Subject: Marking robot for hot plate

We mark plate for rolling mills under contract, and we build and maintain our own field equipment. We need a floor-mounted six-axis robot arm in a heat-protective suit, with a head that stamps identification as dots into steel at about 1,100 °C. We would build 20 a year. Parts and making should stay under EUR 90,000 each, without our control cabinet.

The plate's top lies 300 mm above the floor. The robot must stamp up to 2.0 m from the centre of its column. A mark is three lines of four characters, at least 25 mm high and 0.4 mm deep, and it must repeat within 1 mm. The head may be over the plate for 30 s in every 90 s, and the whole mark has to be done in that time. A quarter turn with the arm stretched should take no more than 2 s.

The tool flange carries 40 kg, head included. It follows ISO 9409-1-100-6-M8, because our other tools fit that. Arm, head and suit together must stay under 600 kg, which is what our truck crane lifts at the mill door.

The foot bolts to our floor plates: two rows of three M16 holes, rows 444 mm apart, holes 200 mm apart. On site there is 400 V three-phase, 24 V from our cabinet, air at 6 bar, and clean, inhibited water at 25 °C and 3 bar. Scale and dust are everywhere.

If power fails, the arm must stay where it is. Afterwards one man must be able to free one axis at a time from the base.

Our fitters work with hand tools. They must be able to change worn stamping tools with the head on the arm, and to dress an assembled arm in its suit.

## Design

**Twelve characters in thirty seconds**

I start at the plate. Twelve characters of 5 by 7 dots are up to 420 dots. One pin would have 71 ms for each, travel included. I use 21 pins instead, in three cartridges of seven, one cartridge per line. Seven dots at 5 mm span 30 mm. The pins stand in two staggered rows 9 mm apart, so 20 columns need at most 40 stops, or 0.75 s each.

The arm could make those 5 mm steps itself, but then the whole arm starts and stops 40 times. A light carriage on two guide rails does it with a stepper and a ball screw. Four characters are 110 mm wide. The carriage travels 136 mm, which leaves 127 mm that both rows can reach.

Air at 6 bar on an 8 mm piston gives 30 N. Over the 9 mm flight that is at most 0.27 J. With spring and flow losses I expect about 0.2 J and a dot about 0.5 mm deep, still to be tested.

At 1,100 °C the plate radiates about 200 kW/m². I estimate that the cartridges take up 9 kW. Water at 4 l/min carries that off with a rise of 32 °C (9,000 / (0.067 × 4,180)). It runs down and back on both sides of the pins. Air channels and water channels lie on either side of one sheet in a vacuum-brazed aluminium bar, so no gasket separates them. Bright aluminium shields cover the ledge above. A water-cooled block in the ledge protects guides, switch and stepper.

**Where the weight sits**

The lower arm is 900 mm long. The wrist centre lies 1,270 mm along the forearm and 175 mm off the elbow axis, so 1,282 mm from it. With the head upright over a plate at 300 mm, the wrist centre is 967 mm high and reaches 2.3 m from the column.

Three motors drive the wrist. In the wrist they would add 9.6 kg at 1.28 m, 121 N m on the elbow, and they and their cables would hang over the plate. I put them above the elbow and drive through three concentric shafts: a 49 mm tube for roll, a 25 mm tube for bend and a 12 mm core for the flange. The price is a long, slender core that turns at up to 5,083 rpm. Two bronze bushes carry it in the middle tube, and a needle bearing at mid-span carries that tube in the outer one. I estimate the first whirl at 8,000 rpm, still to be tested.

For the shoulder I take estimated masses with the arm level: lower arm 90 kg at 0.45 m, elbow and forearm 52 kg at 1.2 m, suit and hose 20 kg at 1.2 m, wrist 39 kg at 2.2 m and the tool, stretched out too, 40 kg at 2.6 m. That makes about 3,100 N m. The 162:1 cycloidal reducer is rated at 3,720 N m, and its motor holds 28 × 162 × 0.85 = 3,856 N m. So I need no balancer, which would have to live under the suit. In the same pose the elbow needs about 1,350 N m (40 kg at 1.7 m, 39 kg at 1.25 m, 52 kg at 0.3 m and some cloth) and has 1,590 N m.

Axis 5 is rated at 170 N m. A 40 kg tool with its centre on the flange axis, 0.4 m from axis 5, takes 157 N m, which leaves 13 N m for the tilting parts. The head itself weighs about 27 kg.

Stretched, the arm has an inertia of about 700 kg m² about the column. At 1,960 N m it accelerates at 2.8 rad/s², so a quarter turn takes 1.5 s. The shoulder's peak of 9,300 N m lifts the worst floor bolt with about 8 kN, which is little for an M16 (51 MPa on 157 mm², where even a 4.6 bolt yields at 240 MPa).

**Iron below, aluminium above**

At 20 a year, sand castings suit the large hollow pieces, because a pattern costs far less than a die. Base, turret, lower arm and wrist fork are ductile iron. The lower arm is a closed section 92 mm thick with 10 mm walls. At its lower window 9,300 N m on about 180 cm³ gives 52 MPa.

Elbow housing and forearm are A356. In iron they would weigh 2.6 times as much, out where weight costs torque. The forearm's 7 mm wall sees about 14 MPa at rest just past its root flange (1,100 N m on 76 cm³). The castings need draft, core openings and stock on machined faces. The tilt housing is compact enough to mill from continuously cast bar.

The cost aim settles the gearing. Reducers, hypoid sets, mitre gears, motors and bearings are stock units. I make only the spur wheels and pinions, which are turned and hobbed. Most covers, shims, shields and brackets are laser-cut, and some are bent. Shafts and bearing holders are turned or sawn, then ground at their seats.

The mitre pair that turns the tool flange is shimmed to 2 minutes of arc. At 190 mm from the flange axis that is 0.11 mm.

Polyurethane buffers end the travel of axes 2 and 3. At 194 mm from the shoulder axis the peak torque presses with 48 kN. They stand on a steel ring under all the screws of the reducer's case, so the turret casting needs no stop of its own. After a crash at full speed they are renewed. Axis 1 has no stop in the model yet. Past ±180° it would wind up its cables and the fire sleeve, so a mechanical stop must be added, which also holds when the freed arm is pushed round by hand.

**Cloth that does not stretch**

The suit is 3 mm aluminized fabric in five sections. Each is slit along one side, so that it wraps round a finished arm. The cloth doesn't stretch, so spare length has to be stored. Sixteen single-layer leaves between arm sleeve and hood hold 640 mm at the front; I estimate that the elbow draws 390 mm. Six round leaves do the same at the wrist. The boot ends on a ring that turns freely on the head's adapter, so axes 4 and 6 don't twist it. With suit and hose on, both are limited to ±180°.

**Cables and hoses**

The motor cables rise through a tube of 62 mm bore in the hollow first reducer, with 500 mm of free length for the twist. Those for the four upper motors run on through the lower arm to the elbow, and none crosses the wrist. Air, water, power and data for the head run outside, in a fire sleeve and then in a conduit on a rail over the forearm. They can be renewed without opening the arm.

**Building and mending it**

Turret, first reducer and base come together first, then shoulder, lower arm, elbow and forearm. The shafts go in from the front. The wrist is set up on the bench, where shims set preloads and meshes, and is bolted on as one. Suit, rail, head and hose follow.

Four screws from below release a cartridge, once its water is uncoupled. The box's rear hood slides off with the head in place. Six guarded buttons on the base each lift one brake, while the cabinet's service key is turned.

**Against the brief**

- Reach of 2.0 m: met, 2.3 m with the head upright.
- Three lines of four characters, 25 mm high: met, 30 mm between outer dot centres.
- Depth of 0.4 mm, repeat within 1 mm, mark within 30 s: to be tested.
- Heat at 30 s in 90 s: to be tested. I estimate the guides at 77 °C, where 80 °C is allowed. The conduit and one air line hang in the plate's heat, which a bare conduit may not bear. If it burns through, its water lines can burst over the plate and scald someone, so both wear a close aluminized sleeve; whether that keeps them cool enough, and whether the stiffer loop still lets the wrist turn ±180°, has to be tested.
- Quarter turn in 2 s: 1.5 s by estimate, to be tested.
- 40 kg at the flange: met at rest, if the tool's centre lies within 0.17 m of the flange axis, for axis 6 with its 70 N m, and if its distances from the wrist centre along and across that axis add up to no more than 0.4 m (157 N m, where axes 4 and 5 are rated at 178 and 170), because axis 5's drive also takes axis 6's torque. Fast moves are to be tested.
- 600 kg: met, 482 kg by estimate.
- Floor holes: met, two rows 444 mm apart, each of three holes for M16 at 200 mm. Tool flange: met, six M8 on a 100 mm circle, with a 63 mm pilot and an 8 mm pin hole.
- Site supplies: to be tested, because 3 bar must drive 4 l/min of water through the long lines.
- Scale and dust: to be tested. Air leaving along the pins and a bleed into the head's box are meant to keep them out.
- Holding without power: each of the six axis motors has a spring-applied brake; to be tested.
- Freeing one axis: missed when the cabinet is dead, because the buttons need its 24 V. Whatever hangs on the axis must be propped first. When axis 5 is freed, axis 6 turns along with it. For a dead cabinet, a battery behind the service key must feed the buttons. A prop can slip, so contacts that close whenever the drives are off must short the windings of motors 2 to 6 and let a freed arm sink slowly; how fast has to be tested. Motor 1 carries no weight and stays open, so that one man can still push the arm round. Battery and contacts belong in the cabinet, which the brief leaves to its owner, so he must be asked to fit them. The battery's capacity, the contacts' rating and an interlock that opens them before the drives start have to be worked out with him; the model that follows has neither battery nor contacts. Both must be in place before I release it.
- Changing stamping tools on the arm: met, with four M5 screws a cartridge. Dressing an assembled arm: not shown yet. The slit sections wrap round it, with the hose rail and the head fitted after the suit, but the leaves are sewn to them on the arm, which our fitters must first try with hand tools.
- EUR 90,000: not costed. Prices for the bought units and the making, at 20 a year, must be added up before the design is released. Stock gearing, sand castings and laser-cut sheet serve it.

Some weak spots stay open. The last 35° of the shoulder's forward range need a pedestal and press the skirt in. Between 110° and 120° of axis 5 the head's adapter meets the wrist. The controller must keep out of both ranges, and its owner has yet to be asked to bar them. The thick root of the lower arm's shoulder stop may hold a shrinkage void; it gets a chill, and the first castings are to be radiographed.

design.py (build123d, millimetres) builds the pieces and their assembly, and ends with product, the parts list, where each made piece names the folder of its shop programs. Part 1 of 6:

FILE: design.py
"""Six-axis hot-plate stamping robot in an aluminized heat suit."""

import math
import random
from bisect import bisect
from collections import defaultdict, namedtuple
from contextlib import contextmanager
from functools import cache
from itertools import accumulate

from build123d import *


def sind(angle):
    return math.sin(math.radians(angle))


def cosd(angle):
    return math.cos(math.radians(angle))


def mix(a, b, t):
    return [u + (v - u) * t for u, v in zip(a, b)]


def dot(a, b):
    return sum(u * v for u, v in zip(a, b))


def polar(d, angles):
    return [(d / 2 * cosd(a), d / 2 * sind(a)) for a in angles]


def bolt_circle(d, count):
    return polar(d, [(k + 0.5) * 360 / count for k in range(count)])


def corners(x, y):
    return [(x, y), (-x, y), (-x, -y), (x, -y)]


# ---------------------------------------------------------------- sizes

SHOULDER_OUT, SHOULDER_HIGH, LOWER_ARM, ELBOW_OFFSET, FOREARM, FLANGE = 175, 495, 900, 175, 1270, 135
LEAN, PITCH, YAW = 16, 26, -35  # lower arm from upright, forearm from level, head about the vertical
WRIST_TURN = 180  # each way on axes 4 and 6, the controller's limit with suit and hose fitted; the bare arm turns 400

# Standards
THREAD_PITCH = {3: 0.5, 4: 0.7, 5: 0.8, 6: 1, 8: 1.25, 10: 1.5, 12: 1.75, 16: 2}
CLEARANCE = {3: 3.4, 4: 4.5, 5: 5.5, 6: 6.6, 8: 9, 10: 11, 12: 13.5, 16: 17.5}
CAP_HEAD = {3: (5.5, 2.5), 4: (7, 3), 5: (8.5, 4), 6: (10, 5), 8: (13, 6), 10: (16, 8), 12: (18, 10), 16: (24, 14)}  # ISO 4762: across, key
PLAY, PILOT_PLAY, TIGHT, LEAD_IN, DRAFT = 0.04, 0.1, 0.012, 0.8, 2  # a pilot's play comes off the spigot
SET_SCREW, SET_SCREW_LONG, DOWEL_SLIP = 5, 6, 6.06
KEY, KEY_LENGTH, KEY_DEPTH, KEYED = 6, 20, 3.5, 20  # DIN 6885 on a 20 shaft
KEYWAY_TOP = {6: 2.8, 8: 3.3}  # DIN 6885: depth in the hub for each width of key
KEY_PLAY, DRAW_THREAD, CENTRE_CAP = 0.25, 15, (28, 7)  # a motor's key goes in freely and takes the peaks; against lash, an end screw draws each gear onto the shaft's shoulder, and set screws hold pulleys and coupling
DOWEL_DEEP, REDUCER_DOWEL, SHANK_TIGHT = 8, 8, 0.02  # a diamond pin's shank is p6
DOWEL_SLOT = (REDUCER_DOWEL + 3, REDUCER_DOWEL + PILOT_PLAY, DOWEL_DEEP + 1)  # long, wide, deep: it points at the pilot, so a stock reducer's dowel may lie 1.5 off its circle
TRUE_POSITION = 0.05  # zone of pin holes and their pilots, between two made pieces
GAUGE_PIN, GAUGE_DEEP = 6, 7  # the mastering gauge drops into two seats, one each side of an axis, when that axis is at zero

# Bought drives
Motor = namedtuple("Motor", "square pilot spigot circle screw flange length shaft reach key plug hand")
BIG_MOTOR = Motor(180, 114.3, 5, 200, 12, 18, 250, 28, 55, 8, 23, -1)
ELBOW_MOTOR = Motor(130, 110, 5, 145, 8, 12, 215, 22, 55, 6, 17, 1)
WRIST_MOTOR = Motor(80, 70, 3, 90, 6, 8, 150, 19, 40, 6, 12, 1)
BRAKE_FROM, RESOLVER_FROM, SOCKET_NOSE, PLUG_LENGTH = 0.62, 0.84, 12, 28  # shares of a motor's length; its angled sockets
Reducer = namedtuple("Reducer", "pilot outside circle screws sunk flange face output out_circle out_screws out_thread spigot input")
TURRET_REDUCER = Reducer(260, 347, 317, 8, 25, 25, 75, 228, 180, 9, 16, 112, 120)
SHOULDER_REDUCER = Reducer(245, 325, 290, 16, 25, 30, 90, 212, 165, 12, 16, 70, 50)
ELBOW_REDUCER = Reducer(182, 244, 215, 12, 22, 22, 65, 156, 122, 12, 12, 60, 40)
INPUT_END = 30  # of a reducer's input gear, from the seat of its case
ROLL_OUTSIDE, ROLL_PILOT, ROLL_RING, ROLL_LENGTH, ROLL_OUTPUT, ROLL_SPIGOT = 170, 130, 45, 65, 124, 70
ROLL_RING_HOLES, ROLL_OUTPUT_HOLES = bolt_circle(156, 12), bolt_circle(104, 8)
SMALL_TAPER, LARGE_TAPER, CROSS_TAPER = (20, 42, 15), (30, 55, 17), (30, 47, 12)  # 32004, 32006 and 32906: bore, outside, width
ROLL_BEARING, BEND_BEARING, SPINDLE_BEARING = (45, 68, 12), (25, 37, 7), (8, 22, 7)  # 6909, 6805 and 608
BEND_NEEDLES, MIDDLE_NEEDLES, CORE_NEEDLES = (25, 37, 17), (25, 32, 16), (12, 18, 12)  # RNA4904, HK2516 and HK1212
BEND_SEAL, CORE_SEAL, SNAP_RING, SNAP_GROOVE = (25, 33, 4), (12, 18, 3), (24, 27.5, 1.2), 1.3  # sealing rings G, and a snap ring WR25
NEEDLE_TIGHT, CONE_TIGHT, CUP_TIGHT, SPACER_FLATS = 0.02, 0.02, 0.04, 5.5
SHIM, GREASE_PLUG = 0.5, 10  # shims are picked at assembly, in steps of 0.05, to preload the tapered roller bearings and to set the meshes
PILOT_CORD, COVER_CORD, MOTOR_CORD, SEAL_CHAMFER = 3, 2, 1.5, 1.4  # O-rings lie in a chamfer of 1.4 cords, which squeezes them 18%

# Base
FOOT, FOOT_THICK, BASE_BACK, BASE_TOP, DRUM, BASE_WALL, BASE_CEILING = 512, 25, 420, 155, 370, 12, 127
SOLE, SOLE_HIGH, SOLE_Y = (470, 48), 2, 222  # the foot stands on two machined strips
TUNNEL_WIDE, TUNNEL_HIGH, BASE_WINDOW, BASE_COVER = 330, 140, (268, 92), (312, 132, 4)
PANEL_GASKET, PANEL_REBATE, BUTTON_GUARD, FINGER_HOLE = (280, 104, 4), 2.9, 10, 16  # the foam is squeezed 28%
LIP, LIP_FOOT, LIP_THICK = 16, 9, 10  # carries the floor cover
LIP_HOLES = polar(DRUM - 2 * BASE_WALL - LIP, (-80, -40, 0, 40, 80)) + [(x, side * y) for x, y in ((-140, 145), (-260, 145), (-380, 140), (-385, 50)) for side in (-1, 1)]
Comb = namedtuple("Comb", "lanes cables screws")  # a split clamp: where its cables lie, their diameters, and how far out its two screws are
BASE_COMB, TURRET_COMB, COMB_HIGH, COMB_AXIS = Comb((-44, -23, -2, 20, 36, 50), (18, 14, 14, 8, 8, 12), 66), Comb((-24, -8, 8, 24), (14, 8, 8, 14), 38), 54, 38
BASE_COMB_AT, TURRET_COMB_AT = (-262, 0, 120), (20, -112)
FLOOR_HOLES = [(x, y) for x in (-200, 0, 200) for y in (-SOLE_Y, SOLE_Y)]  # 676 x 512 foot, six M16
PINNING_HOLES = corners(100, SOLE_Y) + corners(SOLE_Y, 60)[::3]  # for dowels into the floor plate
BASE_COVER_HOLES = [(y, z) for y in (-146, 0, 146) for z in (-59, 59)]
POWER_INLET, SIGNAL_INLET, EARTH_STUD, MODULE_AT, RELEASE_AT = (0, -20), (12, 25), (-22, 27), (92, 0), (-90, 0)
POWER_INLET_HOLES, POWER_INLET_WINDOW = corners(41.5, 16), (65, 35)  # Han 10B bulkhead
MODULE_HOLES, EARTH_POINT, TERMINAL = [(0, -38), (0, 38)], (-94, -34), 1
SERRATED_WASHER, EARTH_WASHER, EARTH_NUT = (6.4, 11, 0.7), (6.4, 12, 1.6), (6, 10, 5.2)  # DIN 6798 A, ISO 7089 and ISO 4032
RELEASE_BOARD, RELEASE_HOLES, RELEASE_BUTTONS, STANDOFF = (84, 80), corners(37, 35), [(x, y) for y in (12, -12) for x in (-22, 0, 22)], 16
BOARD_THICK, BOARD_HOLE, RELEASE_PLUG = 1.6, 3.2, (0, -30)

# Axis 1 and turret
TURRET_FOOT = BASE_TOP + TURRET_REDUCER.face
TURRET_D, GEAR_CEILING, DECK, TURRET_MOTOR_SEAT, PINION_ROOM = 364, 287, 305, 312, (72, 72)
TURRET_MODULE, CENTRE_TEETH, PINION_TEETH, CENTRE_WIDTH, CENTRE_WEB, CENTRE_PILOT = 2.5, 96, 24, 24, 12, 86
CENTRE_RIM, PINION_WIDTH, PINION_BOSS = 206, 27, 46
TURRET_CENTRES = TURRET_MODULE * (CENTRE_TEETH + PINION_TEETH) / 2
CENTRE_SEAT, CENTRE_HOLES = TURRET_MOTOR_SEAT - BIG_MOTOR.reach, bolt_circle(103, 6)
TUBE_D, TUBE_BORE, TUBE_FLANGE, TUBE_LENGTH, TUBE_SEAL, TUBE_HOLES = 70, 62, 6, 172, (70, 85, 8), bolt_circle(88, 4)
BUSH_BORE, BUSH_LIP, BUSH_LONG = 57, 5, 10
SHOULDER_RING, SHOULDER_FACE, SHOULDER_MOTOR_SEAT, MOTOR_COLLAR = 336, 45, -25, 56
TURRET_FILLER, TURRET_DRAIN, PINION_WALL, SHOULDER_PLUGS, ELBOW_PLUGS = (-40, -80), 247, 15, polar(210, (90, 270)), polar(152, (90, 270))
EAR_Y, EAR_RADIUS, EAR_ANGLE = -36, 196, 60  # the trunks are clamped in the middle of the arm's sweep
BUFFER_D, BUFFER_LONG, BUFFER_SEAT, BUFFER_STUD, BUFFER_STUD_LONG, STOP_THICK, STOP_LUG = 50, 40, 10, 10, 28, 20, (24, 25)  # they hold a drive's peak torque; after a crash at full speed they are renewed
Stop = namedtuple("Stop", "radius back ends reducer")  # back: the plate's radius between its horns; ends: the arm's angles about the reducer, 2 past its range
SHOULDER_STOP, ELBOW_STOP = Stop(194, 190, (62, 178), SHOULDER_REDUCER), Stop(152, 160, (-88, 13), ELBOW_REDUCER)
HORN_ROOT, HORN_RELIEF = 8, [(114, 311), (188, 258), (188, 311)]  # a flat on the turret's shoulder clears the lower horn

# Lower arm
ARM_FACE = SHOULDER_FACE + SHOULDER_REDUCER.face
ARM_MIDDLE, ARM_THICK, ARM_WALL, ARM_BACK = 185, 92, 10, 236
ARM_ROWS = [(0, 244), (200, 212), (480, 168), (740, 148), (LOWER_ARM, 156)]  # station, width
Hub = namedtuple("Hub", "station outside pocket floor reducer")
SHOULDER_HUB, ELBOW_HUB = Hub(0, 276, 238, 25, SHOULDER_REDUCER), Hub(LOWER_ARM, 198, 160, 18, ELBOW_REDUCER)
ARM_WINDOWS, ARM_WINDOW, CLAMP_STATIONS, CLAMP_HOLES = (315, 638), (140, 52), (410, 543), [(-17, 0), (17, 0)]
ARM_TOOLING_HOLES = [(x, station) for station in (228, 788) for x in (-22, 22)]  # hold the casting on the table, and drain it
HUB_COVER_ANGLES, COVER_THICK, TRUNK_Y, POWER_LANE, SIGNAL_LANE = (-20, 55, 125, 200), 2, 194, -10, 11

# Elbow housing and belts, along the forearm's axis
ELBOW_FACE, ELBOW_RING, ELBOW_MOTOR_SEAT = ARM_FACE - ELBOW_REDUCER.face, 248, 10
ELBOW_TOOLING_HOLES = polar(ELBOW_REDUCER.circle, (120, 240, 330))  # hold the casting on the table; later a punch through them frees the reducer
CASE_BACK, CASE_FLOOR, CASE_FRONT, MOTOR_PLATE, SPACER = 70, 114, 140, 10, 50
ROLL_MOTOR_AT, BEND_MOTOR_AT = (-84, 46), (-84, -46)
PLATE_HOLES, PLATE_DOWELS = [(48.5, 0), (-26, 70), (-26, -70), (-132, 58), (-132, -58)], [(-131, -72), (-8, 60)]
SADDLE_TOP, SADDLE_NEAR, SADDLE_FAR, GUSSET_NEAR, KNEE_BACK, KNEE_FOOT = -55, 19, 67, 57, 116, -200
BELT_WINDOW, BELT_COVER_AT = (77, 111, 46), 103  # from, to, half its height
BELT_PITCH, BELT_WIDE, BELT_THICK, SMALL_PULLEY, LARGE_PULLEY, BEND_BELT, ROLL_BELT = 5, 16, 1.5, 24, 48, 72, 92  # AT5
BELT_SCREW, BELT_WASHER, BELT_NUT = 5, (5.3, 10, 1), (8, 4.7)
BELT_SLACKEN, BELT_TENSION = 2.5, 1.5  # a belted motor slides in to take its belt, and is pulled out on a spring balance to tension it
BELT_TRAVEL, PILOT_SLOT, SCREW_SLOT, NUT_SLOT = BELT_SLACKEN + BELT_TENSION, WRIST_MOTOR.pilot + 0.5, (5.5, 5.5, MOTOR_PLATE), (9.8, 8.3, 6.2)  # its nuts ride in slots
KEEPER, KEEPER_SEAT, KEEPER_HOLES = (80, 172, 1), 1.2, [(-112, 0), (-84, 0)]  # a sheet that shuts them in
JUNCTION, JUNCTION_AT, JUNCTION_HOLES = (72, 56, 180), -114, [(22, -38), (22, 38)]

# Forearm and drive shafts
CASE_REAR, CASE_JOINT, CASE_POCKET = 222, 150, 60  # the wrist's gear case, from the wrist centre
ROLL_SEAT = FOREARM - CASE_REAR - ROLL_LENGTH
ROOT_D, ROOT_THICK, ROOT_CIRCLE, FOREARM_WALL = 184, 16, 158, 7
ROOT_HOLES, ROOT_DOWEL = bolt_circle(ROOT_CIRCLE, 8), polar(ROOT_CIRCLE, [0])
FOREARM_ROWS = [(CASE_FRONT + ROOT_THICK, 128), (ROLL_SEAT - 60, 102)]  # station, diameter
POST_PAD, POST_PAIRS, POST_SPACING, ACCESS_AT, ACCESS_FACE, ACCESS, ACCESS_HOLES = 76, (345, 846), 40, 590, 64, (160, 62), [(-69, 0), (69, 0)]
PAD_UNDERSIDE = 52  # keeps a floor under the threads of the rear posts
POST_STATIONS = [x + side * POST_SPACING / 2 for x in POST_PAIRS for side in (-1, 1)]
Shaft = namedtuple("Shaft", "d bore flats start end rear front")  # rear, front: length of the driving flats
ROLL_TUBE, BEND_TUBE, CORE_SHAFT = Shaft(45, 36, 42, ROLL_BELT, 1020, 32, 42), Shaft(25, 17, 22, BEND_BELT, 1090, 18, 30), Shaft(12, 0, 10, 50, 1109, 20, 17)
ROLL_BODY, ROLL_JOURNAL, SHAFT_LEAD, SEAT_LEAD = 49, ROLL_TUBE.rear + ROLL_BEARING[2], 3, 0.5  # each shaft ends in a cone that leads it into needles and lips
PULLEY_SET, MOTOR_PULLEY_SET, COUPLING_SET, SUN_SET = 9, 28, (16, 45), -22  # where their set screws lie
STEADY_D, STEADY_LONG, STEADY_STATIONS = 16.8, 12, (395, 740)
CARRIER_AT, CARRIER_PLAY, CARRIER_THROAT, CARRIER_FUNNEL, COMPOUND_HOLE = 570, 0.2, (25.6, 5), 14, 3  # the core rides in the middle tube, and that in the outer: they whirl at 8,000 rpm, and the core turns 5,083 at most

# Wrist, from the wrist centre
WRIST_MODULE, SUN_TEETH, WHEEL_TEETH, SUN_WIDTH, WHEEL_WIDTH, WHEEL_HUB, PINION_ANGLE = 1.5, 33, 55, 17, 15, 34, 18
WHEEL_BOSS, SUN_HUB = 34, [(36, 3 - BEND_TUBE.front), (28.5, 3 - BEND_TUBE.front), (28.5, -BEND_TUBE.front)]
WRIST_CENTRES = WRIST_MODULE * (SUN_TEETH + WHEEL_TEETH) / 2
WRIST_D, CASE_FLANGE, FORK_FLANGE, CASE_HOLES, CASE_DOWELS = 214, 14, 18, (38, 90, 142, 218, 270, 322), (64, 296)
WHEEL_ROOM, SUN_ROOM, CASE_WALL, CASE_SPIGOT, PLUG_BOSS = 88, 122, 5, 4, (24, 74)  # a boss for each of the gear room's two plugs: wide, and how far out
LOBE_D = WHEEL_ROOM + 2 * CASE_WALL
CHEEK_D, CHEEK_IN, CHEEK_WALL, CHEEK_OUT, CHEEK_BORE, SLOT_FLOOR, NECK = 168, 39, 48, 95, 142, 84, 116
CHEEK_HOLES, CHEEK_COVER, CHEEK_PLUG = polar(156, (0, 45, 90, 130, 230, 270, 315)), 6, [(-61, 0)]
RETAINER, RETAINER_HOLES = (34, 70, 2), polar(60, (0, 120, 240))
HOLDER_D, HOLDER_RIM, HOLDER_NOSE, HOLDER_FLANGE, HOLDER_CIRCLE, PINION_COLLAR, WHEEL_SEAT = 52, 74, 92, 6, 62, 90, 162
HOLDER_HOLES, WHEEL_WINDOW = bolt_circle(HOLDER_CIRCLE, 4), 9  # the holder's screws go in through four holes in the wheel
PINION_NUT = (17, 28, 8.5)  # M17 x 1: thread, outside, high
HYPOID_TOOTH, PINION_ROOTS, RING_TIPS = 5, [(12.5, 45), (16.5, 65)], [(96, 69.5), (136, 71.5)]  # the teeth's whole depth; diameter and station at toe and heel
PINION_ROOM_D, PINION_ROOM_END = PINION_ROOTS[1][0] + 2 * HYPOID_TOOTH + 2.5, 54  # clears the tips of the pinion's teeth
RING_SEAT, RING_WEB, RING_PILOT, CROSS_SHOULDER, JOURNAL, RING_HOLES = 73, 8, 44, 65.5, 87, polar(70, (-25, 0, 25, 155, 180, 205))
TILT_WIDE, TILT_DRUM, TILT_NOSE, NOSE_BEARING, MITRE_ROOM = 76, 98, 112, 105, 70
SEAL_FLOOR, TRUNNION_SEAL, MITRE_SEAL, DISC_SEAL, TRUNNION_PILOT, TRUNNION_DOWEL = CHEEK_IN + 2.5, (85, 100, 6), (95, 110, 6), (40, 55, 7), 30, polar(72, [-47])
HUB_FLANGE, HUB_BARREL, CROSS_FLANGE, HUB_HOLES, CROSS_FLATS = 12, 59, 84, polar(81, [side + 22 * k for side in (0, 180) for k in range(-2, 3)]), 46
MITRE_MODULE, MITRE_TEETH, MITRE_FACE, MITRE_FRONT, MITRE_BACK, MITRE_BACKLASH, END_WASHER = 3.5, 19, 15, 21.5, 39, 0.02, 2.5  # shimmed to 2 minutes of arc
HEXAGON, HEXAGON_ROUND, HEXAGON_TIGHT, CONE_BACK = 25, 28, 0.02, MITRE_BACK + SHIM  # each mitre gear is pressed onto a hexagon
HYPOID_RATIO = 30
DISC_D, DISC_THICK, DISC_PILOT, DISC_HOLES, DISC_DOWEL = 125, 16, 63, bolt_circle(100, 6), [(50, 0)]  # ISO 9409-1-100-6-M8

# Hose rail and dress pack
RAIL_FROM, RAIL_TO, RAIL_FOOT, RAIL_WIDE, RAIL_HIGH, RAIL_WALL, POST_D = 172, 1034, 203, 76, 45, 3, 16
HOSE_D, HOSE_ROOT, HOSE_BORE, HOSE_PITCH, HOLDER_HIGH, HOLDER_THICK, HOSE_HOLDER_HOLES = 58, 49, 46, 15, 49, 24, [(0, -24), (0, 24)]
HOLDER_STATIONS, HOSE_BRACKET_HOLES = (12, 190, 1022), corners(9, 20)
HOSE_TAIL, ELBOW_SOCKET = 2 * HOSE_PITCH, 18  # the conduit runs through its first clip into the elbow
SLEEVE_D, SLEEVE_STATION, SLEEVE_CLIP_HIGH, SLEEVE_CUFF, SERVICE_PLUG, SERVICE_PLUG_AT = 44, 640, 30, 300, (130, 90, 56), (-620, 560)  # the fire sleeve's clip on the lower arm, and its end
POST_THREAD, POST_STUD, POST_RELIEF = 10, 14, (7.8, 3)
POST_FLATS, POST_FLATS_AT, POST_FLATS_LONG = 13, 14, 12  # for a spanner, under the suit
HOSE_BRACKET_AT, HOSE_BRACKET_THICK, HOSE_SAG, HOSE_AXIS = 218, 6, 13, RAIL_FOOT + RAIL_WALL + HOLDER_HIGH
HOSE_LOOP = [(1600, -30, 1237), (1650, -108, 1142), (1666, -175, 1050), (1701, -197, 970), (1752, -182, 885), (1812, -150, 843), (1841, -92, 812), (1846, -47, 774)]

# Marking head, from the flange face
ADAPTER_HUB, ADAPTER_THICK, ADAPTER_FOOT, HEAD_POST, HEAD_POSTS = 26, 38, 48, 24, corners(54, 57)  # a boss over each post gives its screw 16 to 20 of thread
DOWEL_SLEEVE = (9, 12, 6)  # two of them locate the frame on the adapter: bore, outside, long
FRAME_TOP, TOP_THICK, FRAME_IN, SIDE_THICK, FRAME_FOOT, LEDGE_THICK, TOP_LONG, FOOT_LONG = -76, 12, 128, 10, -392, 8, 176, 234
LEDGE_TOP = FRAME_FOOT + LEDGE_THICK
SIDE_WINDOWS = [(-112, 92, -220, 110), (-250, 120, -352, 132)]  # top and its width, bottom and its width
CLEAT, CLEAT_SIDE_HOLES, CLEAT_FOOT_HOLES = 16, [(-60, 0), (60, 0)], [(-35, 0), (35, 0)]
BOX_BACK, BOX_SEAM, BOX_FRONT, BOX_SIDE, BOX_TOP, BOX_WALL, BOX_BEND, BOX_ROLL, LID_THICK = -148, 80, 218, 108, -227, 2, 8, 16, 3
LID_SOCKET, AIR_INLET, WATER_INLETS, COUPLING_HIGH, NIPPLE_HIGH = (185, 26), (185, 78), [(140, 86), (130, 54)], 14, 14
LID_FITTINGS, LID_GLANDS, GLAND_HOLE = [AIR_INLET, *WATER_INLETS], [(110, 90), (200, -8), (178, -8)], 12  # glands: stepper, purge valve and its air
LID_STRAP, STRAP_HOLES = (40, 180), [(BOX_SEAM - 10, y) for y in (-70, 70)]
RECEIVER_BOARD, RECEIVER_AT, RECEIVER_HOLES, LINE_IN, LINE_OUT = (64, 64), (140, -40), corners(27, 27), (0, 26), (0, -26)
SENSOR, SENSOR_AT, SENSOR_HOLES, PURGE_AT, PURGE_HOLES = (166, 62, 60), (181, -141), [(-55, 18), (55, 18)], (238, -83), [(-12, 0), (12, 0)]
SENSOR_BRACKET_HOLES, SENSOR_BRACKET_THICK = [(45, -102), (72, -102)], 8
SENSOR_CAP_SCREWS, SENSOR_PORTS, PURGE_CAP_SCREWS = corners(23, 22), [(-60, -16), (58, -16)], corners(12, 22)
HOSE_ARM_THICK, HOSE_END = 8, (185, -109)
FLAG_X, FLAG_THICK, FLAG_LUG, FLAG_HOLES, NOZZLE_AT = -84, 5, 8, [(-168, -128), (-168, -148)], (-166, -106)
FLAG = [(-156, -160), (-228, -160), (-274, -102), (-250, -80), (-202, -80), (-178, -94), (-178, -118), (-156, -118)]
CARTRIDGE, CARTRIDGE_AT, CARTRIDGE_TOP = (158, 25, 106), (-145, 15, 175), -418
SHIELD, SHIELD_FROM, SHIELD_BEND, SHIELD_HOLES = (84, 70, 62), 110, 3, [(-20, 15), (20, 15)]
SHIELD_TIES = [(36, z) for z in (22, 37, 52)]  # holes for cable ties
PLATE_GAP, WORK_PLATE, WORK_AT = 8, (910, 1600, 12), (240, -450)
# Traverse, valves and pins
TRAVERSE, GUIDE_X, GUIDE_HIGH, GUIDE_HOLES, BLOCK_HOLES, LUG_HOLES, LUG_THICK = 136, 112, 16, [(0, y) for y in (-80, -40, 0, 40, 80)], corners(12.5, 10), [(-24, -18), (-24, 18)], 8
SPINDLE_X, SPINDLE_Z, SPINDLE_LEAD, END_PLATE, END_HOLES, STEPPER_HOLES = 172, -338, 10, 10, [(-20, 0), (20, 0)], corners(23.57, 23.57)  # NEMA 23
NUT_D, NUT_HOLES, NUT_BRACKET, NUT_BRACKET_HOLES = 24, [(0, -16), (0, 16)], 12, [(-7, 0), (7, 0)]
MANIFOLD_WIDE, MANIFOLD_BLOCK, WING, BRAZE_SHEET, CHANNEL_PLATE, CHANNEL, CHANNEL_DEEP = 60, 192, 8, 2, 7, 2.5, 2.5  # vacuum-brazed into one bar: air runs over the sheet, and water under it
MANIFOLD_FOOT = CARTRIDGE_TOP + CHANNEL_PLATE + BRAZE_SHEET
BAR_WIDE, WATER_MAIN, WATER_BORE, WATER_DEEP, WATER_PORTS = 72, 10, 5, 4, [(-27, -22), (-27, 22)]  # 4 l/min carry off the cartridges' 9 kW with a rise of 32 C
WATER_THREAD, WATER_TUBE, WATER_FITTING_HIGH = 8, 8, 20
WATER_WAYS, WATER_WAY, WATER_TURN, WATER_PLUG = corners(28, 6), (7, 94), 24, (10, 8)  # on each side of a cartridge's pins the water runs down, turns in a plugged hole in its nose, and runs back
WATER_RING, WATER_RING_SEAT = (7, 1.5), (10, 1.2)  # squeezed 20%
HEAT_SHIELD, HEAT_SHIELD_HOLES = (228, TRAVERSE + 2 * FRAME_IN), corners(102, 30.5)  # it covers the ledge's window and its middle over the whole traverse
SHIELD_LAP, STANDOFF_WASHER, FRONT_SHIELD_HOLES, REAR_SHIELD_HOLES = 8, (3.2, 9, 2), [(x, y) for x in (124, 208) for y in (-60, 60)], [(-124, -90), (-124, 90)]  # two more cover the rest, on ceramic washers
COOLER, COOLER_AT, COOLER_CORNER, COOLER_PORTS, COOLER_BORE_AT, COOLER_BORE_DEEP = (16, 90, 18), (204, 8), 4, [(0, 26), (0, -34)], 7.5, 83  # the cold water passes through it on its way to the pin bar
COOLER_FLANGE, COOLER_SEAT, COOLER_PLAY, COOLER_HOLES = 15, 3, 0.3, [(-18, y) for y in (-32, 0, 32)]  # its flange is as thick as its seat in the ledge is deep
CARTRIDGE_HOLES, CARTRIDGE_WEB, CARTRIDGE_POCKET = [(x, 0) for x in (-66, -44, 44, 66)], 13, 18
GASKET, GASKET_SEAT, GASKET_HOLE, ISLAND_GASKET = (44, 22, 1.5), 1.25, 7, (12, 56, 1.5)  # squeezed 17%
HOME_SWITCH, HOME_AT, HOME_HOLES = (32, 17, 17), (131, 84), [(26, -5.25), (26, 5.25)]  # 3 from the side of a guide block; it senses 5
VALVES_AT, VALVE_HIGH, VALVE_HOLES, DRIVER_BOARD, DRIVER_HOLES = (-61, 8, 60), 54, corners(13.5, 26), (48, 64), [(-13, 17), (13, -17)]
CHAIN_IN, CHAIN_OUT, VALVE_PLUG, ISLAND, AIR_TUBE = (19.5, 3), (-18.5, 3), (0, -26), (34, 60, 28), 8
VALVE, GALLERY, GALLERY_DEEP, SUPPLY_PORT = (10, 20), 8.5, 16, 6  # one gallery along the manifold feeds the three islands from below
FEED_AT, FEED_THREAD, FEED_TUBE, FEED_FITTING_HIGH = (-27, 0), 12, 12, 24
RESERVOIR, RESERVOIR_FOOT, RESERVOIR_AT, RESERVOIR_HOLES = (50, 116), 4, (7, 0), [(0, -31), (0, 31)]  # 0.2 l beside the valves: all 21 pins at once draw it down by 1 bar
RESERVOIR_INLET, RESERVOIR_OUTLET, PORT_NOSE = (6, 100), (-14, 82), 28  # both ports face forward
PINS = [(5 * k, 4.5 if k % 2 else -4.5) for k in range(-3, 4)]  # seven dots, 30 high
LANE_FIRST, LANE_PITCH = 8, 5.5
PISTON, PISTON_LONG, PIN_NECK, PIN_D, PIN_LONG, PISTON_BORE, PIN_STROKE, PIN_SPRING = 8, 62, 5.7, 4, 105, 90, 14, (7.2, 0.6)
PIN_HEEL, PISTON_TOP = 6, -0.75  # the heel passes through the gasket and lands on the channel plate
PIN_FLIGHT = CARTRIDGE[2] - PIN_LONG + PLATE_GAP  # 6 bar drive a pin over this way in 7 ms: 0.18 to 0.22 J, and a dot 0.5 deep in hot plate

# Heat suit. A limb is the place (x, z) and tilt of its axis, and rows along it: (station, back, front, near y, far y, corner radius)
CLOTH, DRAPE, KINK, CREASE_WIDTH, POST_CUFF = 3, 40, 48, (10, 17), 143
SKIRT_BACK, JACKET_FOOT, SLEEVE_TOP, HOOD_FRONT, BOOT_BACK, BOOT_FOOT = -390, DECK - CLOTH, 1030, 745, 1350, 787
FACET, PORT_AT, PORT_D = 1.4, (538, -180, 1479), 52  # how far a facet of the crumpled foil may stray; the hood's breather port
STRAP, WAIST_GAP = (200, 30), 4  # the jacket turns freely over the skirt
LEAF, GUSSET_LEAVES, GUSSET_WIDE, GUSSET_SPAN = 1, 16, (14, 40), (240, 420)  # a fan of single-layer leaves inside the hood's mouth, widening toward the front: 640 of cloth, of which the elbow draws 390 at most
BOOT_LEAVES, BOOT_LEAF_D = 6, 200  # and round ones inside the boot's: 200 of cloth, of which axis 5 draws 90
ELBOW_TOP, WRIST_CENTRE, WRIST_SWEEP = (500, 1517), (1641, 961), 138
BOOT_CROOK, GATHERS, GATHER_DEEP, GATHER_SPAN, GATHERED = (1480, 0, 880), 5, 33, 30, (0.26, 0.94)  # the boot's folds: where they bunch, their count and depth, how widely they fan, and the share of its length that they take
SWIVEL, SWIVEL_PLAY = (119, 131, 150), 0.5  # the ring on which the boot's cuff turns: hub, collar and flange
CLOSURE = 0.2  # the knife cut along which a section comes off its pad, and opens
SKIRT_LIMBS = [((0, 0, 0), [(-200, -420, 330, -325, 325, 190), (130, -420, 320, -320, 315, 190), (480, -280, 262, -258, 255, 190)])]
WAIST = ((0, 0, 0), [(0, -300, 290, -280, 280, 190), (620, -300, 290, -280, 280, 190)])
SHOULDER_LIMBS = [
    WAIST,
    ((0, 0, 0), [(365, -330, 290, -300, 270, 110), (560, -330, 270, -290, 270, 130), (745, -310, 130, -250, 250, 130)]),
    ((0, 0, 0), [(395, -70, 280, -335, -100, 40), (610, 30, 285, -335, -100, 35), (668, 110, 200, -315, -100, 30)]),
    ((SHOULDER_OUT, SHOULDER_HIGH, LEAN), [(-150, -200, 120, -70, 268, 50), (-60, -250, 225, -70, 268, 60), (60, -300, 245, -70, 268, 70), (200, -330, 215, -70, 268, 90), (310, -232, 200, -100, 268, 100),
                                           (520, -182, 160, -95, 268, 100), (650, -118, 140, -75, 268, 95), (900, -110, 115, -60, 268, 60), (1040, -105, 110, -60, 262, 50)]),
]
HOOD_LIMBS = [
    SHOULDER_LIMBS[-1],
    ((*ELBOW_TOP, PITCH), [(-420, -225, 95, -165, 190, 75), (-360, -258, 120, -190, 235, 80), (-200, -296, 146, -205, 265, 85), (-58, -255, 150, -175, 240, 75)]),
    ((*ELBOW_TOP, PITCH), [(-200, -180, 165, -185, 110, 35), (60, -182, 160, -178, 110, 35), (120, -184, 150, -165, 110, 35), (160, -90, 70, -130, 100, 35)]),
    ((*ELBOW_TOP, PITCH), [(-312, -50, 115, -240, -100, 22), (-112, -70, 160, -240, -100, 22)]),
    ((*ELBOW_TOP, PITCH), [(-218, 60, 198, 60, 150, 30), (-95, 60, 184, 60, 150, 30)]),  # over the elbow's two buffers
    ((*ELBOW_TOP, PITCH), [(-100, -20, 110, 60, 150, 30), (20, -20, 110, 60, 145, 30)]),
    ((*ELBOW_TOP, PITCH + 90), [(0, -114, 130, -122, 122, 118), (700, -114, 130, -122, 122, 118)]),
]
FOREARM_LIMBS = [((0, 0, 90), [(0, -110, 126, -118, 118, 114), (270, -110, 126, -118, 118, 114), (340, -126, 126, -118, 118, 114), (430, -130, 131, -125, 125, 116), (600, -132, 118, -122, 122, 112), (880, -127, 106, -116, 116, 112), (1200, -127, 106, -116, 116, 112)])]
BOOT_LIMBS = [
    ((*ELBOW_TOP, PITCH + 90), [(700, -131, 110, -120, 120, 116), (1030, -131, 110, -120, 120, 116), (1130, -126, 123, -125, 125, 112), (1240, -132, 120, -133, 133, 100), (1378, -100, 120, -133, 133, 95)]),
    ((*WRIST_CENTRE, 0), [(-320, -106, 112, -108, 108, 104), (-175, -106, 112, -108, 108, 104), (-120, -120, 135, -128, 128, 115), (-70, -125, 146, -135, 135, 120), (40, -110, 95, -120, 120, 100)]),
]
# A section: its limbs, its spine (x, y, z, tilt, flare), steps along and round, and its creases (count, steps long, depth, mean slant and spread)
SUIT = {
    "Base skirt": ([*SKIRT_LIMBS, *SHOULDER_LIMBS], [(0, 0, FOOT_THICK, 0, 0), (0, 0, 200, 0, 0), (0, 0, JACKET_FOOT - WAIST_GAP, 0, 0)], (22, 170), (70, 18, 8, (90, 25))),
    "Shoulder jacket": ([*SKIRT_LIMBS, *SHOULDER_LIMBS, *HOOD_LIMBS[1:2]], [(0, 0, JACKET_FOOT, 0, 0), (60, 0, 480, 0, -10), (100, 0, 520, 0, 10), (170, 50, 620, 0, 22), (220, 80, 730, 0, 14), (250, 90, 850, 0, 0), (350, 90, SLEEVE_TOP, 0, 0)],
                        (104, 220), (300, 24, 7, (10, 50))),
    "Elbow hood": (HOOD_LIMBS, [(350, 90, SLEEVE_TOP, 0, 0), (380, 60, 1230, 0, -25), (400, 10, 1330, 22, -14), (460, -10, 1410, 48, 0), (550, -10, 1465, 76, 10), (650, 0, 1435, 90, 10), (HOOD_FRONT, 0, 1390, 90, 0)],
                   (120, 170), (300, 22, 7, (0, 60))),
    "Forearm sleeve": (FOREARM_LIMBS, [(190, 0, 0, 90, 0), (600, 0, 0, 90, 0), (1035, 0, 0, 90, 0)], (84, 80), (100, 22, 5, (65, 30))),
    "Wrist boot": (BOOT_LIMBS, [(BOOT_BACK, 0, 1100, 90, 0), (1460, 0, 1050, 108, 0), (1590, 0, 1000, 135, 0), (1640, 0, 910, 162, 0), (1645, 0, BOOT_FOOT, 180, 0)], (150, 100), (200, 20, 12, (0, 35))),
}
# Seams and rolled hems: half width, height, and the line that each follows
SHOULDER_HEM = (27, 42, [(-185, 92, 745), (31, -160, 737), (108, -157, 711), (169, -136, 681), (250, -175, 634), (288, -167, 555), (296, -132, 468), (310, -75, 410), (373, -44, 398), (387, 107, 401), (395, 224, 425), (419, 223, 479), (330, 268, 420), (199, 276, 421), (60, 287, 470), (-58, 275, 579), (-114, 227, 697), (-135, 120, 745), (-185, 92, 745)])
SEAMS = [
    (17, 24, [(1498, 0, 1175), (1492, 62, 1162), (1472, 107, 1121), (1445, 121, 1065), (1419, 106, 1010), (1399, 61, 970), (1393, 0, 957), (1399, -61, 970), (1419, -106, 1010), (1445, -121, 1065), (1472, -107, 1121), (1492, -62, 1162), (1498, 0, 1175)]),  # cuff of the boot
    (11, 9, [(411, 102, 452), (430, 180, 534), (453, 159, 746), (474, 173, 966), (500, 179, 1142)]),  # closing flap of the arm sleeve
    (10, 7, [(340, -70, 539), (348, -78, 684), (439, -64, 872), (487, 61, 1065)]),  # side seam of the arm sleeve
    (10, 6, [(-3, -56, 807), (82, -81, 853), (218, -98, 873)]),  # yoke seam
    (10, 8, [(624, 4, 1629), (671, -155, 1514), (619, -163, 1401), (556, -184, 1282), (484, -233, 1217), (405, -240, 1243), (331, -232, 1280)]),  # front seam of the hood
    (10, 7, [(404, -167, 1681), (525, -152, 1653), (620, -16, 1632)]),  # top seam of the hood
    (10, 7, [(319, -207, 1292), (380, -204, 1443), (478, -204, 1411), (571, -195, 1369)]),  # motor pocket
    (10, 7, [(573, -214, 1362), (538, -221, 1274), (475, -241, 1227)]),  # its front seam
    (10, 7, [(404, -167, 1681), (367, -183, 1554), (361, -213, 1431)]),  # rear seam of the hood
    (13, 11, [(162, -188, 1292), (206, -118, 1193), (332, -157, 1161), (440, -140, 1141), (492, -70, 1150), (504, 1, 1171), (538, 109, 1250)]),  # lower hem of the hood
    (10, 6, [(324, -76, 656), (227, -72, 684), (122, -82, 745), (5, -72, 796)]),  # lower panel seam of the arm sleeve
    (9, 8, [(486, -179, 1547), (634, -177, 1482), (591, -181, 1416), (454, -181, 1480), (486, -179, 1547)]),  # frame of the port
    (10, 8, [(51, -334, 598), (148, -308, 659), (242, -332, 618), (227, -335, 529), (211, -335, 440)]),  # seam of the motor pocket
    (14, 12, [(-311, -210, 424), (-170, -292, 441), (-35, -328, 437), (82, -333, 422), (212, -335, 435), (279, -307, 436), (290, -190, 430)]),  # lower hem of the turret cover
]
# The larger creases: from, to, half width, height
FOLDS = [
    ((365, -88, 1026), (493, 72, 1103), 11, 13), ((372, -90, 1015), (484, 81, 1043), 11, 10), ((308, -70, 665), (436, 108, 617), 12, 16), ((390, -94, 755), (436, 108, 617), 11, 11),
    ((345, -70, 641), (428, 146, 504), 12, 11), ((224, -70, 679), (359, -74, 668), 10, 9), ((452, -54, 941), (464, 161, 862), 10, 8), ((436, -68, 872), (457, 137, 785), 10, 8),
    ((308, -99, 827), (448, -54, 877), 14, 7), ((329, -70, 496), (427, 118, 490), 11, 10), ((25, -331, 555), (160, -335, 458), 13, 14), ((-46, -300, 487), (112, -335, 435), 11, 8),
    ((170, -335, 578), (261, -333, 607), 10, 9), ((419, -239, 1415), (480, -240, 1269), 16, -9), ((330, -180, 1530), (304, -204, 1375), 11, 8), ((152, -181, 1320), (287, -162, 1187), 12, 8),
    ((303, -197, 1271), (437, -156, 1151), 11, 8), ((466, -133, 1168), (572, -24, 1288), 11, 9), ((502, -165, 1647), (653, -171, 1540), 10, 7), ((-32, -320, 404), (178, -268, 369), 12, 12),
]
FOREARM_SEAMS = [(28, 25, [(x - 26, 0, 127), (x + 26, 0, 127)]) for x in POST_PAIRS] + [(11, 9, [(390, -26, 126), (600, -26, 115), (800, -26, 107)])]  # cuffs round the posts, and the top seam between them
FOREARM_FOLDS = [
    ((630, -122, -15), (730, -78, -98), 11, 8), ((640, -118, 25), (750, -115, 23), 11, 7), ((445, -112, 52), (535, -123, -14), 10, 7),
    ((720, -80, 83), (815, -36, 103), 10, 7), ((755, -80, 82), (870, -102, 50), 11, 8), ((340, -112, -45), (425, -94, -86), 11, 7),
]
SEAMS += [(30, 42, [(SHOULDER_OUT + SLEEVE_STATION * sind(LEAN), y, SHOULDER_HIGH + SLEEVE_STATION * cosd(LEAN)) for y in (250, 290)])]  # cuff round the fire sleeve's post

# ---------------------------------------------------------------- features

HOLE_TABLE = []  # (kind, mouth, diameter, depth, detail) of each hole of the piece last built, for its drawing and programs
ORIGIN, CUT = [(0, 0)], Mode.SUBTRACT
UPRIGHT, HANGING = (Align.CENTER, Align.CENTER, Align.MIN), (Align.CENTER, Align.CENTER, Align.MAX)


def level(z, x=0, y=0, way=1):
    return Plane((x, y, z), x_dir=(1, 0, 0), z_dir=(0, 0, way))


def across(y, x=0, z=0, way=1):
    return Plane((x, y, z), x_dir=(1, 0, 0), z_dir=(0, way, 0))


def along(x, y=0, z=0, way=1):
    return Plane((x, y, z), x_dir=(0, 1, 0), z_dir=(way, 0, 0))


def spots(face, points):
    return [(face.location if isinstance(face, Plane) else face) * Pos(*point) for point in points]


def shifted(points, by):
    return [(x + by[0], y + by[1]) for x, y in points]


def disc(d, z0, z1, points=ORIGIN, face=Plane.XY, mode=Mode.ADD, draft=0):
    """A round boss or recess from z0 to z1; with draft it narrows toward z1."""
    with Locations(*spots(face.offset((z0 + z1) / 2), points)):
        if draft:
            Cone(*(d / 2, d / 2 - abs(z1 - z0) * sind(draft))[:: 1 if z1 > z0 else -1], abs(z1 - z0), mode=mode)
        else:
            Cylinder(d / 2, abs(z1 - z0), mode=mode)


def prism(outline, z0, z1, radius=0, face=Plane.XY, mode=Mode.ADD, draft=0):
    """A polygon with rounded corners, extruded from z0 to z1."""
    with BuildSketch(face.offset(z0)) as sketch:
        Polygon(*map(tuple, outline), align=None)
        if radius:
            fillet(sketch.vertices(), radius)
    raised(sketch.sketch, face, z1 - z0, mode, draft)


def raised(sketch, face, height, mode=Mode.ADD, draft=0):
    way = face.z_dir * math.copysign(1, height)
    extrude([f if f.normal_at().dot(way) > 0 else -f for f in sketch.faces()], abs(height), taper=draft, mode=mode)


def block(x0, x1, y0, y1, z0, z1, radius=0, face=Plane.XY, mode=Mode.ADD, draft=0):
    prism([(x0, y0), (x1, y0), (x1, y1), (x0, y1)], z0, z1, radius, face, mode, draft)


def slot(length, width, z0, z1, points=ORIGIN, face=Plane.XY, turn=0, mode=Mode.ADD, draft=0):
    with BuildSketch(face.offset(z0)) as sketch:
        with Locations(*points):
            SlotOverall(length, width, rotation=turn)
    raised(sketch.sketch, face, z1 - z0, mode, draft)


def turned(profile, face=Plane.XY, mode=Mode.ADD):
    """Revolves corners (diameter, z); a third value chamfers that corner, or rounds it if negative."""
    with BuildSketch(Plane(face.origin, x_dir=face.x_dir, z_dir=-face.y_dir)) as sketch:
        Polygon(*[(d / 2, z) for d, z, *_ in profile], align=None)
        for d, z, size in (corner for corner in profile if len(corner) == 3):
            (chamfer if size > 0 else fillet)(sketch.vertices().sort_by_distance((d / 2, z, 0))[0], abs(size))
    revolve(sketch.sketch.faces(), Axis(face.origin, face.z_dir), mode=mode)


def sunk(kind, face, points, d, depth, detail=None):
    HOLE_TABLE.extend((kind, mouth, d, depth, detail) for mouth in spots(face, points))
    disc(d, -depth, 0, points, face, CUT)


def drilled(face, points, d, depth, through=True):
    sunk("drill", face, points, d, depth, through)


def reamed(face, points, d, depth, through=False):
    sunk("ream", face, points, d, depth, through)
    if not through:
        disc(d - 0.2, -depth - 1, 0, points, face, CUT)


def counterbored(face, points, d, depth):
    sunk("counterbore", face, points, d, depth)


def tapped(face, points, d, depth, through=False):
    sunk("tap", face, points, d, depth, through)
    if not through:
        disc(d - THREAD_PITCH[d], -depth - 2 * THREAD_PITCH[d], 0, points, face, CUT)


def bored(face, d, depth, points=ORIGIN, lead=LEAD_IN):
    """An H7 seat with its lead-in chamfer."""
    sunk("bore", face, points, d, depth, lead)
    if lead:
        with Locations(*spots(face, points)):
            Cone(d / 2, d / 2 + lead, lead, align=HANGING, mode=CUT)


def gauge_seat(face):
    sunk("gauge", face, ORIGIN, GAUGE_PIN, GAUGE_DEEP)


def clocking(circle):
    """A reducer's dowel lies between two screws of a circle."""
    return polar(circle, [0])


def dowel_slot(face, circle):
    """Clocks a reducer by its dowel without fighting its pilot."""
    length, width, depth = DOWEL_SLOT
    HOLE_TABLE.extend(("slot", mouth, width, depth, length) for mouth in spots(face, clocking(circle)))
    slot(length, width, -depth, 0, clocking(circle), face, mode=CUT)


def seal_chamfer(face, d, cord):
    """The seat of an O-ring at the far end of a bore."""
    size = SEAL_CHAMFER * cord
    HOLE_TABLE.append(("chamfer", face.location, d, size, size))
    with Locations(face):
        Cone(d / 2, d / 2 + size, size, align=HANGING, mode=CUT)


def two_flats(shaft, z0, z1):
    """The bore that takes a shaft's driving flats."""
    with BuildSketch(level(z0)) as sketch:
        Circle((shaft.d + PLAY) / 2)
        Rectangle(shaft.flats + PILOT_PLAY, 2 * shaft.d, mode=Mode.INTERSECT)
    extrude(sketch.sketch, z1 - z0, mode=CUT)

def set_screw_hole(z, reach):
    """Radial, from -x."""
    disc(SET_SCREW, 0, reach, face=along(0, 0, z, -1), mode=CUT)


def keyway(d, width, z0, z1, play=PLAY):
    block(0, d / 2 + KEYWAY_TOP[width], -(width + play) / 2, (width + play) / 2, z0, z1, mode=CUT)


def key_seat(middle):
    slot(KEY_LENGTH, KEY, KEYED / 2 - KEY_DEPTH, KEYED / 2, [(0, middle)], along(0), 90, CUT)


def half_tooth(module, teeth, r):
    """Half the angle of a 20 degree involute tooth at radius r, with backlash."""
    involute = lambda a: math.tan(a) - a
    return math.degrees((math.pi / 2 - 0.05) / teeth + involute(math.radians(20)) - involute(math.acos(min(module * teeth / 2 * cosd(20) / r, 1))))


def spur_teeth(module, teeth, z0, z1):
    radii = [module * (teeth / 2 + k) for k in (-1.25, -0.6, 0.2, 1)]
    flank = lambda k, side: [polar(2 * r, [k * 360 / teeth + side * half_tooth(module, teeth, r)])[0] for r in radii]
    edges = []
    for k in range(teeth):
        a, b = flank(k, -1), flank(k, 1)
        edges += [Edge.make_line(*a[:2]), Edge.make_three_point_arc(*a[1:]), Edge.make_line(a[3], b[3]), Edge.make_three_point_arc(*b[:0:-1]), Edge.make_line(b[1], b[0]), Edge.make_line(b[0], flank(k + 1, -1)[0])]
    extrude(Face(Wire(edges)).moved(Pos(0, 0, z0)), z1 - z0, dir=(0, 0, 1))


# ---------------------------------------------------------------- base and turret

BASE_REAR = along(-BASE_BACK, 0, TUNNEL_HIGH / 2, -1)
BASE_COMB_FACE, TURRET_COMB_FACE = Plane(BASE_COMB_AT, x_dir=(0, -1, 0), z_dir=(0, 0, -1)), level(DECK, *TURRET_COMB_AT)
TURRET_MOTOR_FACE = level(TURRET_MOTOR_SEAT, -TURRET_CENTRES)
SHOULDER_SEAT, SHOULDER_MOTOR_FACE = across(SHOULDER_FACE, SHOULDER_OUT, SHOULDER_HIGH), across(SHOULDER_MOTOR_SEAT, SHOULDER_OUT, SHOULDER_HIGH, -1)
DRAIN_FACE = along(-TURRET_CENTRES - PINION_ROOM[0] / 2 - PINION_WALL, 0, TURRET_DRAIN, -1)
EAR = Plane(across(EAR_Y, SHOULDER_OUT, SHOULDER_HIGH, -1).location * Rot(0, 0, EAR_ANGLE) * Pos(EAR_RADIUS, 0))


def base_body(wall, foot, drum_top, tunnel_top):
    """Drum and connector tunnel, or the room inside them."""
    with BuildPart() as body:
        disc(DRUM - 2 * wall, foot, drum_top, draft=DRAFT)
        fillet(body.edges().sort_by(Axis.Z)[-1], 3 if wall else 8)
        with BuildPart() as tunnel:
            block(-BASE_BACK - 8 + 2.4 * wall, 0, wall - TUNNEL_WIDE / 2, TUNNEL_WIDE / 2 - wall, foot, tunnel_top, draft=DRAFT)
            fillet(tunnel.edges().filter_by(Axis.X).group_by(Axis.Z)[-1], 8)
    return body.part


def base_casting(stock=0):
    with BuildPart() as base:
        block(-FOOT / 2, FOOT / 2, -FOOT / 2, FOOT / 2, -4, FOOT_THICK, 40, draft=DRAFT)
        add(base_body(0, -4, BASE_TOP - 5, TUNNEL_HIGH))
        fillet(base.edges(Select.NEW).filter_by_position(Axis.Z, FOOT_THICK, FOOT_THICK + 1), 6)
        for angle in (-40, 40):  # ribs
            for z, reach, thick in ((20, 296, 16), (144, 176, 10)):
                with BuildSketch(level(z).rotated((0, 0, angle))):
                    Rectangle(reach, thick, align=(Align.MIN, Align.CENTER))
            loft()
            fillet(base.edges(Select.NEW), 3)
        disc(TURRET_REDUCER.output + 12, BASE_TOP - 6, BASE_TOP + 4, draft=10)
        with BuildPart(mode=CUT):
            add(base_body(BASE_WALL, -5, BASE_CEILING + 5, TUNNEL_HIGH - BASE_WALL))
            block(-BASE_BACK, FOOT, -FOOT, FOOT, LIP_FOOT, LIP_FOOT + LIP_THICK, mode=CUT)
            add(base_body(BASE_WALL + LIP, -5, 60, 50))
        slot(2 * BASE_COMB.screws + 34, 34, -10, 0, face=BASE_COMB_FACE, draft=10)
        disc(TURRET_REDUCER.output, BASE_CEILING + 6, BASE_CEILING - stock, draft=10)
        block(-BASE_BACK, FOOT, -FOOT, FOOT, SOLE_HIGH, BASE_TOP + stock, mode=Mode.INTERSECT)
        slot(*SOLE, SOLE_HIGH, -stock, [(0, -SOLE_Y), (0, SOLE_Y)], draft=10)
        prism(corners(BASE_WINDOW[0] / 2, BASE_WINDOW[1] / 2), -30, 20, 6, BASE_REAR, CUT)
        prism(corners(PANEL_GASKET[0] / 2 + 1, PANEL_GASKET[1] / 2 + 1), -PANEL_REBATE, 20, 13, BASE_REAR, CUT)
        disc(TURRET_REDUCER.spigot - 6, 100, 170, mode=CUT, draft=DRAFT)
    return base.part


def comb_holes(comb):
    return [(-comb.screws, 0), (comb.screws, 0)]


def make_base():
    r = TURRET_REDUCER
    with BuildPart() as base:
        add(base_casting())
        bored(level(BASE_TOP), r.spigot, BASE_TOP - BASE_CEILING)
        drilled(level(BASE_TOP), bolt_circle(r.out_circle, r.out_screws), CLEARANCE[r.out_thread], BASE_TOP - BASE_CEILING)
        drilled(level(0, way=-1), FLOOR_HOLES, CLEARANCE[16], FOOT_THICK)
        drilled(level(FOOT_THICK), PINNING_HOLES, 8, FOOT_THICK)
        tapped(BASE_REAR, BASE_COVER_HOLES, 5, 15)
        tapped(level(BASE_CEILING, way=-1), [EARTH_POINT], 6, 14)
        tapped(level(LIP_FOOT, way=-1), LIP_HOLES, 5, LIP_THICK, through=True)
        tapped(BASE_COMB_FACE, comb_holes(BASE_COMB), 6, 13)
        dowel_slot(level(BASE_TOP), r.out_circle)
        gauge_seat(across(4.5 - DRUM / 2, 0, BASE_CEILING + 9, -1))
    return base.part


def make_base_cover():
    wide, high, thick = BASE_COVER
    with BuildPart() as cover:
        with BuildSketch():
            RectangleRounded(wide, high, 8)
            with Locations(POWER_INLET):
                RectangleRounded(*POWER_INLET_WINDOW, 3, mode=CUT)
            for d, points in ((CLEARANCE[5], BASE_COVER_HOLES), (25.5, [SIGNAL_INLET]), (CLEARANCE[4], shifted(MODULE_HOLES, MODULE_AT)), (CLEARANCE[3], shifted(RELEASE_HOLES, RELEASE_AT)), (8, shifted(RELEASE_BUTTONS, RELEASE_AT))):
                with Locations(*points):
                    Circle(d / 2, mode=CUT)
        extrude(amount=thick)
        tapped(level(thick), shifted(POWER_INLET_HOLES, POWER_INLET), 4, thick, through=True)
        tapped(level(thick), [EARTH_STUD], 6, thick, through=True)
    return cover.part


def make_panel_gasket():
    with BuildPart() as gasket:
        with BuildSketch():
            RectangleRounded(*PANEL_GASKET[:2], 12)
            RectangleRounded(*BASE_WINDOW, 6, mode=CUT)
        extrude(amount=PANEL_GASKET[2])
    return gasket.part


def make_button_guard():
    """Only a fingertip reaches a brake's button."""
    with BuildPart() as guard:
        prism(corners(RELEASE_BOARD[0] / 2, RELEASE_BOARD[1] / 2), 0, BUTTON_GUARD, 4)
        drilled(level(BUTTON_GUARD), RELEASE_BUTTONS, FINGER_HOLE, BUTTON_GUARD)
        drilled(level(BUTTON_GUARD), RELEASE_HOLES, CLEARANCE[3], BUTTON_GUARD)
    return guard.part


def make_floor_cover():
    inset = BASE_WALL + 2.5
    with BuildPart() as cover:
        disc(DRUM - 2 * inset, 0, COVER_THICK)
        block(24 - BASE_BACK, 0, inset - TUNNEL_WIDE / 2, TUNNEL_WIDE / 2 - inset, 0, COVER_THICK, 6)
        disc(CLEARANCE[5], 0, COVER_THICK, LIP_HOLES, mode=CUT)
    return cover.part


def bare_board(size, holes):
    with BuildPart() as board:
        Box(*size, BOARD_THICK, align=UPRIGHT)
        disc(BOARD_HOLE, 0, BOARD_THICK, holes, mode=CUT)
    return board.part


def make_brake_release_board():
    return bare_board(RELEASE_BOARD, RELEASE_HOLES)


def make_cable_tube():
    with BuildPart() as tube:
        turned([(TUBE_BORE, 0, 1), (102, 0, 0.5), (102, TUBE_FLANGE, 0.5), (TUBE_D, TUBE_FLANGE), (TUBE_D, TUBE_LENGTH, 1.5), (TUBE_BORE, TUBE_LENGTH, 1)])
        drilled(level(0, way=-1), TUBE_HOLES, CLEARANCE[5], TUBE_FLANGE)
    return tube.part


def make_centre_wheel():
    with BuildPart() as wheel:
        spur_teeth(TURRET_MODULE, CENTRE_TEETH, 0, CENTRE_WIDTH)
        turned([(0, CENTRE_WEB), (CENTRE_RIM, CENTRE_WEB, 2), (CENTRE_RIM, CENTRE_WIDTH), (0, CENTRE_WIDTH)], mode=CUT)
        bored(level(0, way=-1), CENTRE_PILOT, CENTRE_WEB)
        drilled(level(0, way=-1), CENTRE_HOLES, CLEARANCE[8], CENTRE_WEB)
    return wheel.part


def make_turret_pinion():
    m = BIG_MOTOR
    with BuildPart() as pinion:
        spur_teeth(TURRET_MODULE, PINION_TEETH, 0, PINION_WIDTH)
        disc(PINION_BOSS, 0, m.reach - 6)
        bored(level(m.reach - 6), m.shaft, m.reach - 6)
        keyway(m.shaft, m.key, 0, m.reach, KEY_PLAY)
    return pinion.part


def turret_casting(stock=0):
    axis, back = across(0, SHOULDER_OUT, SHOULDER_HIGH), SHOULDER_MOTOR_SEAT + 4
    with BuildPart() as turret:
        turned([(0, TURRET_FOOT - stock), (TURRET_D, TURRET_FOOT - stock), (TURRET_D, 268, -10), (310, DECK, -16), (0, DECK)])
        block(-94, 94, -94, 94, -28, stock, 24, TURRET_MOTOR_FACE)
        fillet(turret.edges(Select.NEW), 3)
        disc(PINION_ROOM[0] + 2 * PINION_WALL, TURRET_FOOT - stock, DECK, [(-TURRET_CENTRES, 0)])
        # the ring that carries reducer 2, with a collar round motor 2
        turned([(0, SHOULDER_MOTOR_SEAT - stock), (236, SHOULDER_MOTOR_SEAT - stock), (236, back), (SHOULDER_RING - 36, back, -8), (SHOULDER_RING - 28, -MOTOR_COLLAR, -5), (SHOULDER_RING, -MOTOR_COLLAR, -5),
                (SHOULDER_RING, SHOULDER_FACE + stock), (0, SHOULDER_FACE + stock)], axis)
        prism([(52, 290), (170, 240), (255, 285), (325, 430), (52, 430)], 7 - SHOULDER_FACE, -back - 4, 12, Plane.XZ)
        fillet(turret.edges(Select.NEW), 3)
        for x, reach in ((76, 134), (124, 96)):  # ribs
            prism([(0, 296), (-reach, 296), (-reach, 308), (-70, 470 - x), (0, 470 - x)], x - 8, x + 8, 4, Plane.YZ)
        block(-38, 27, -15, 15, 0, ARM_WALL, 6, EAR)
        prism(HORN_RELIEF, 5, -STOP_THICK, face=across(SHOULDER_FACE + SHOULDER_REDUCER.flange, way=-1), mode=CUT)
        turned([(0, 200), (TURRET_REDUCER.pilot - 6, 200), (TURRET_REDUCER.pilot - 6, GEAR_CEILING, -4), (0, GEAR_CEILING)], mode=CUT)
        turned([(0, -40), (BIG_MOTOR.pilot - 6, -40), (BIG_MOTOR.pilot - 6, 2), (SHOULDER_REDUCER.pilot - 6, 2, -8), (SHOULDER_REDUCER.pilot - 6, 60), (0, 60)], axis, CUT)
    return turret.part


def reducer_seat(face, r):
    bored(face, r.pilot, r.sunk + 2, lead=SEAL_CHAMFER * PILOT_CORD)
    tapped(face, bolt_circle(r.circle, r.screws), 12, 26)
    dowel_slot(face, r.circle)
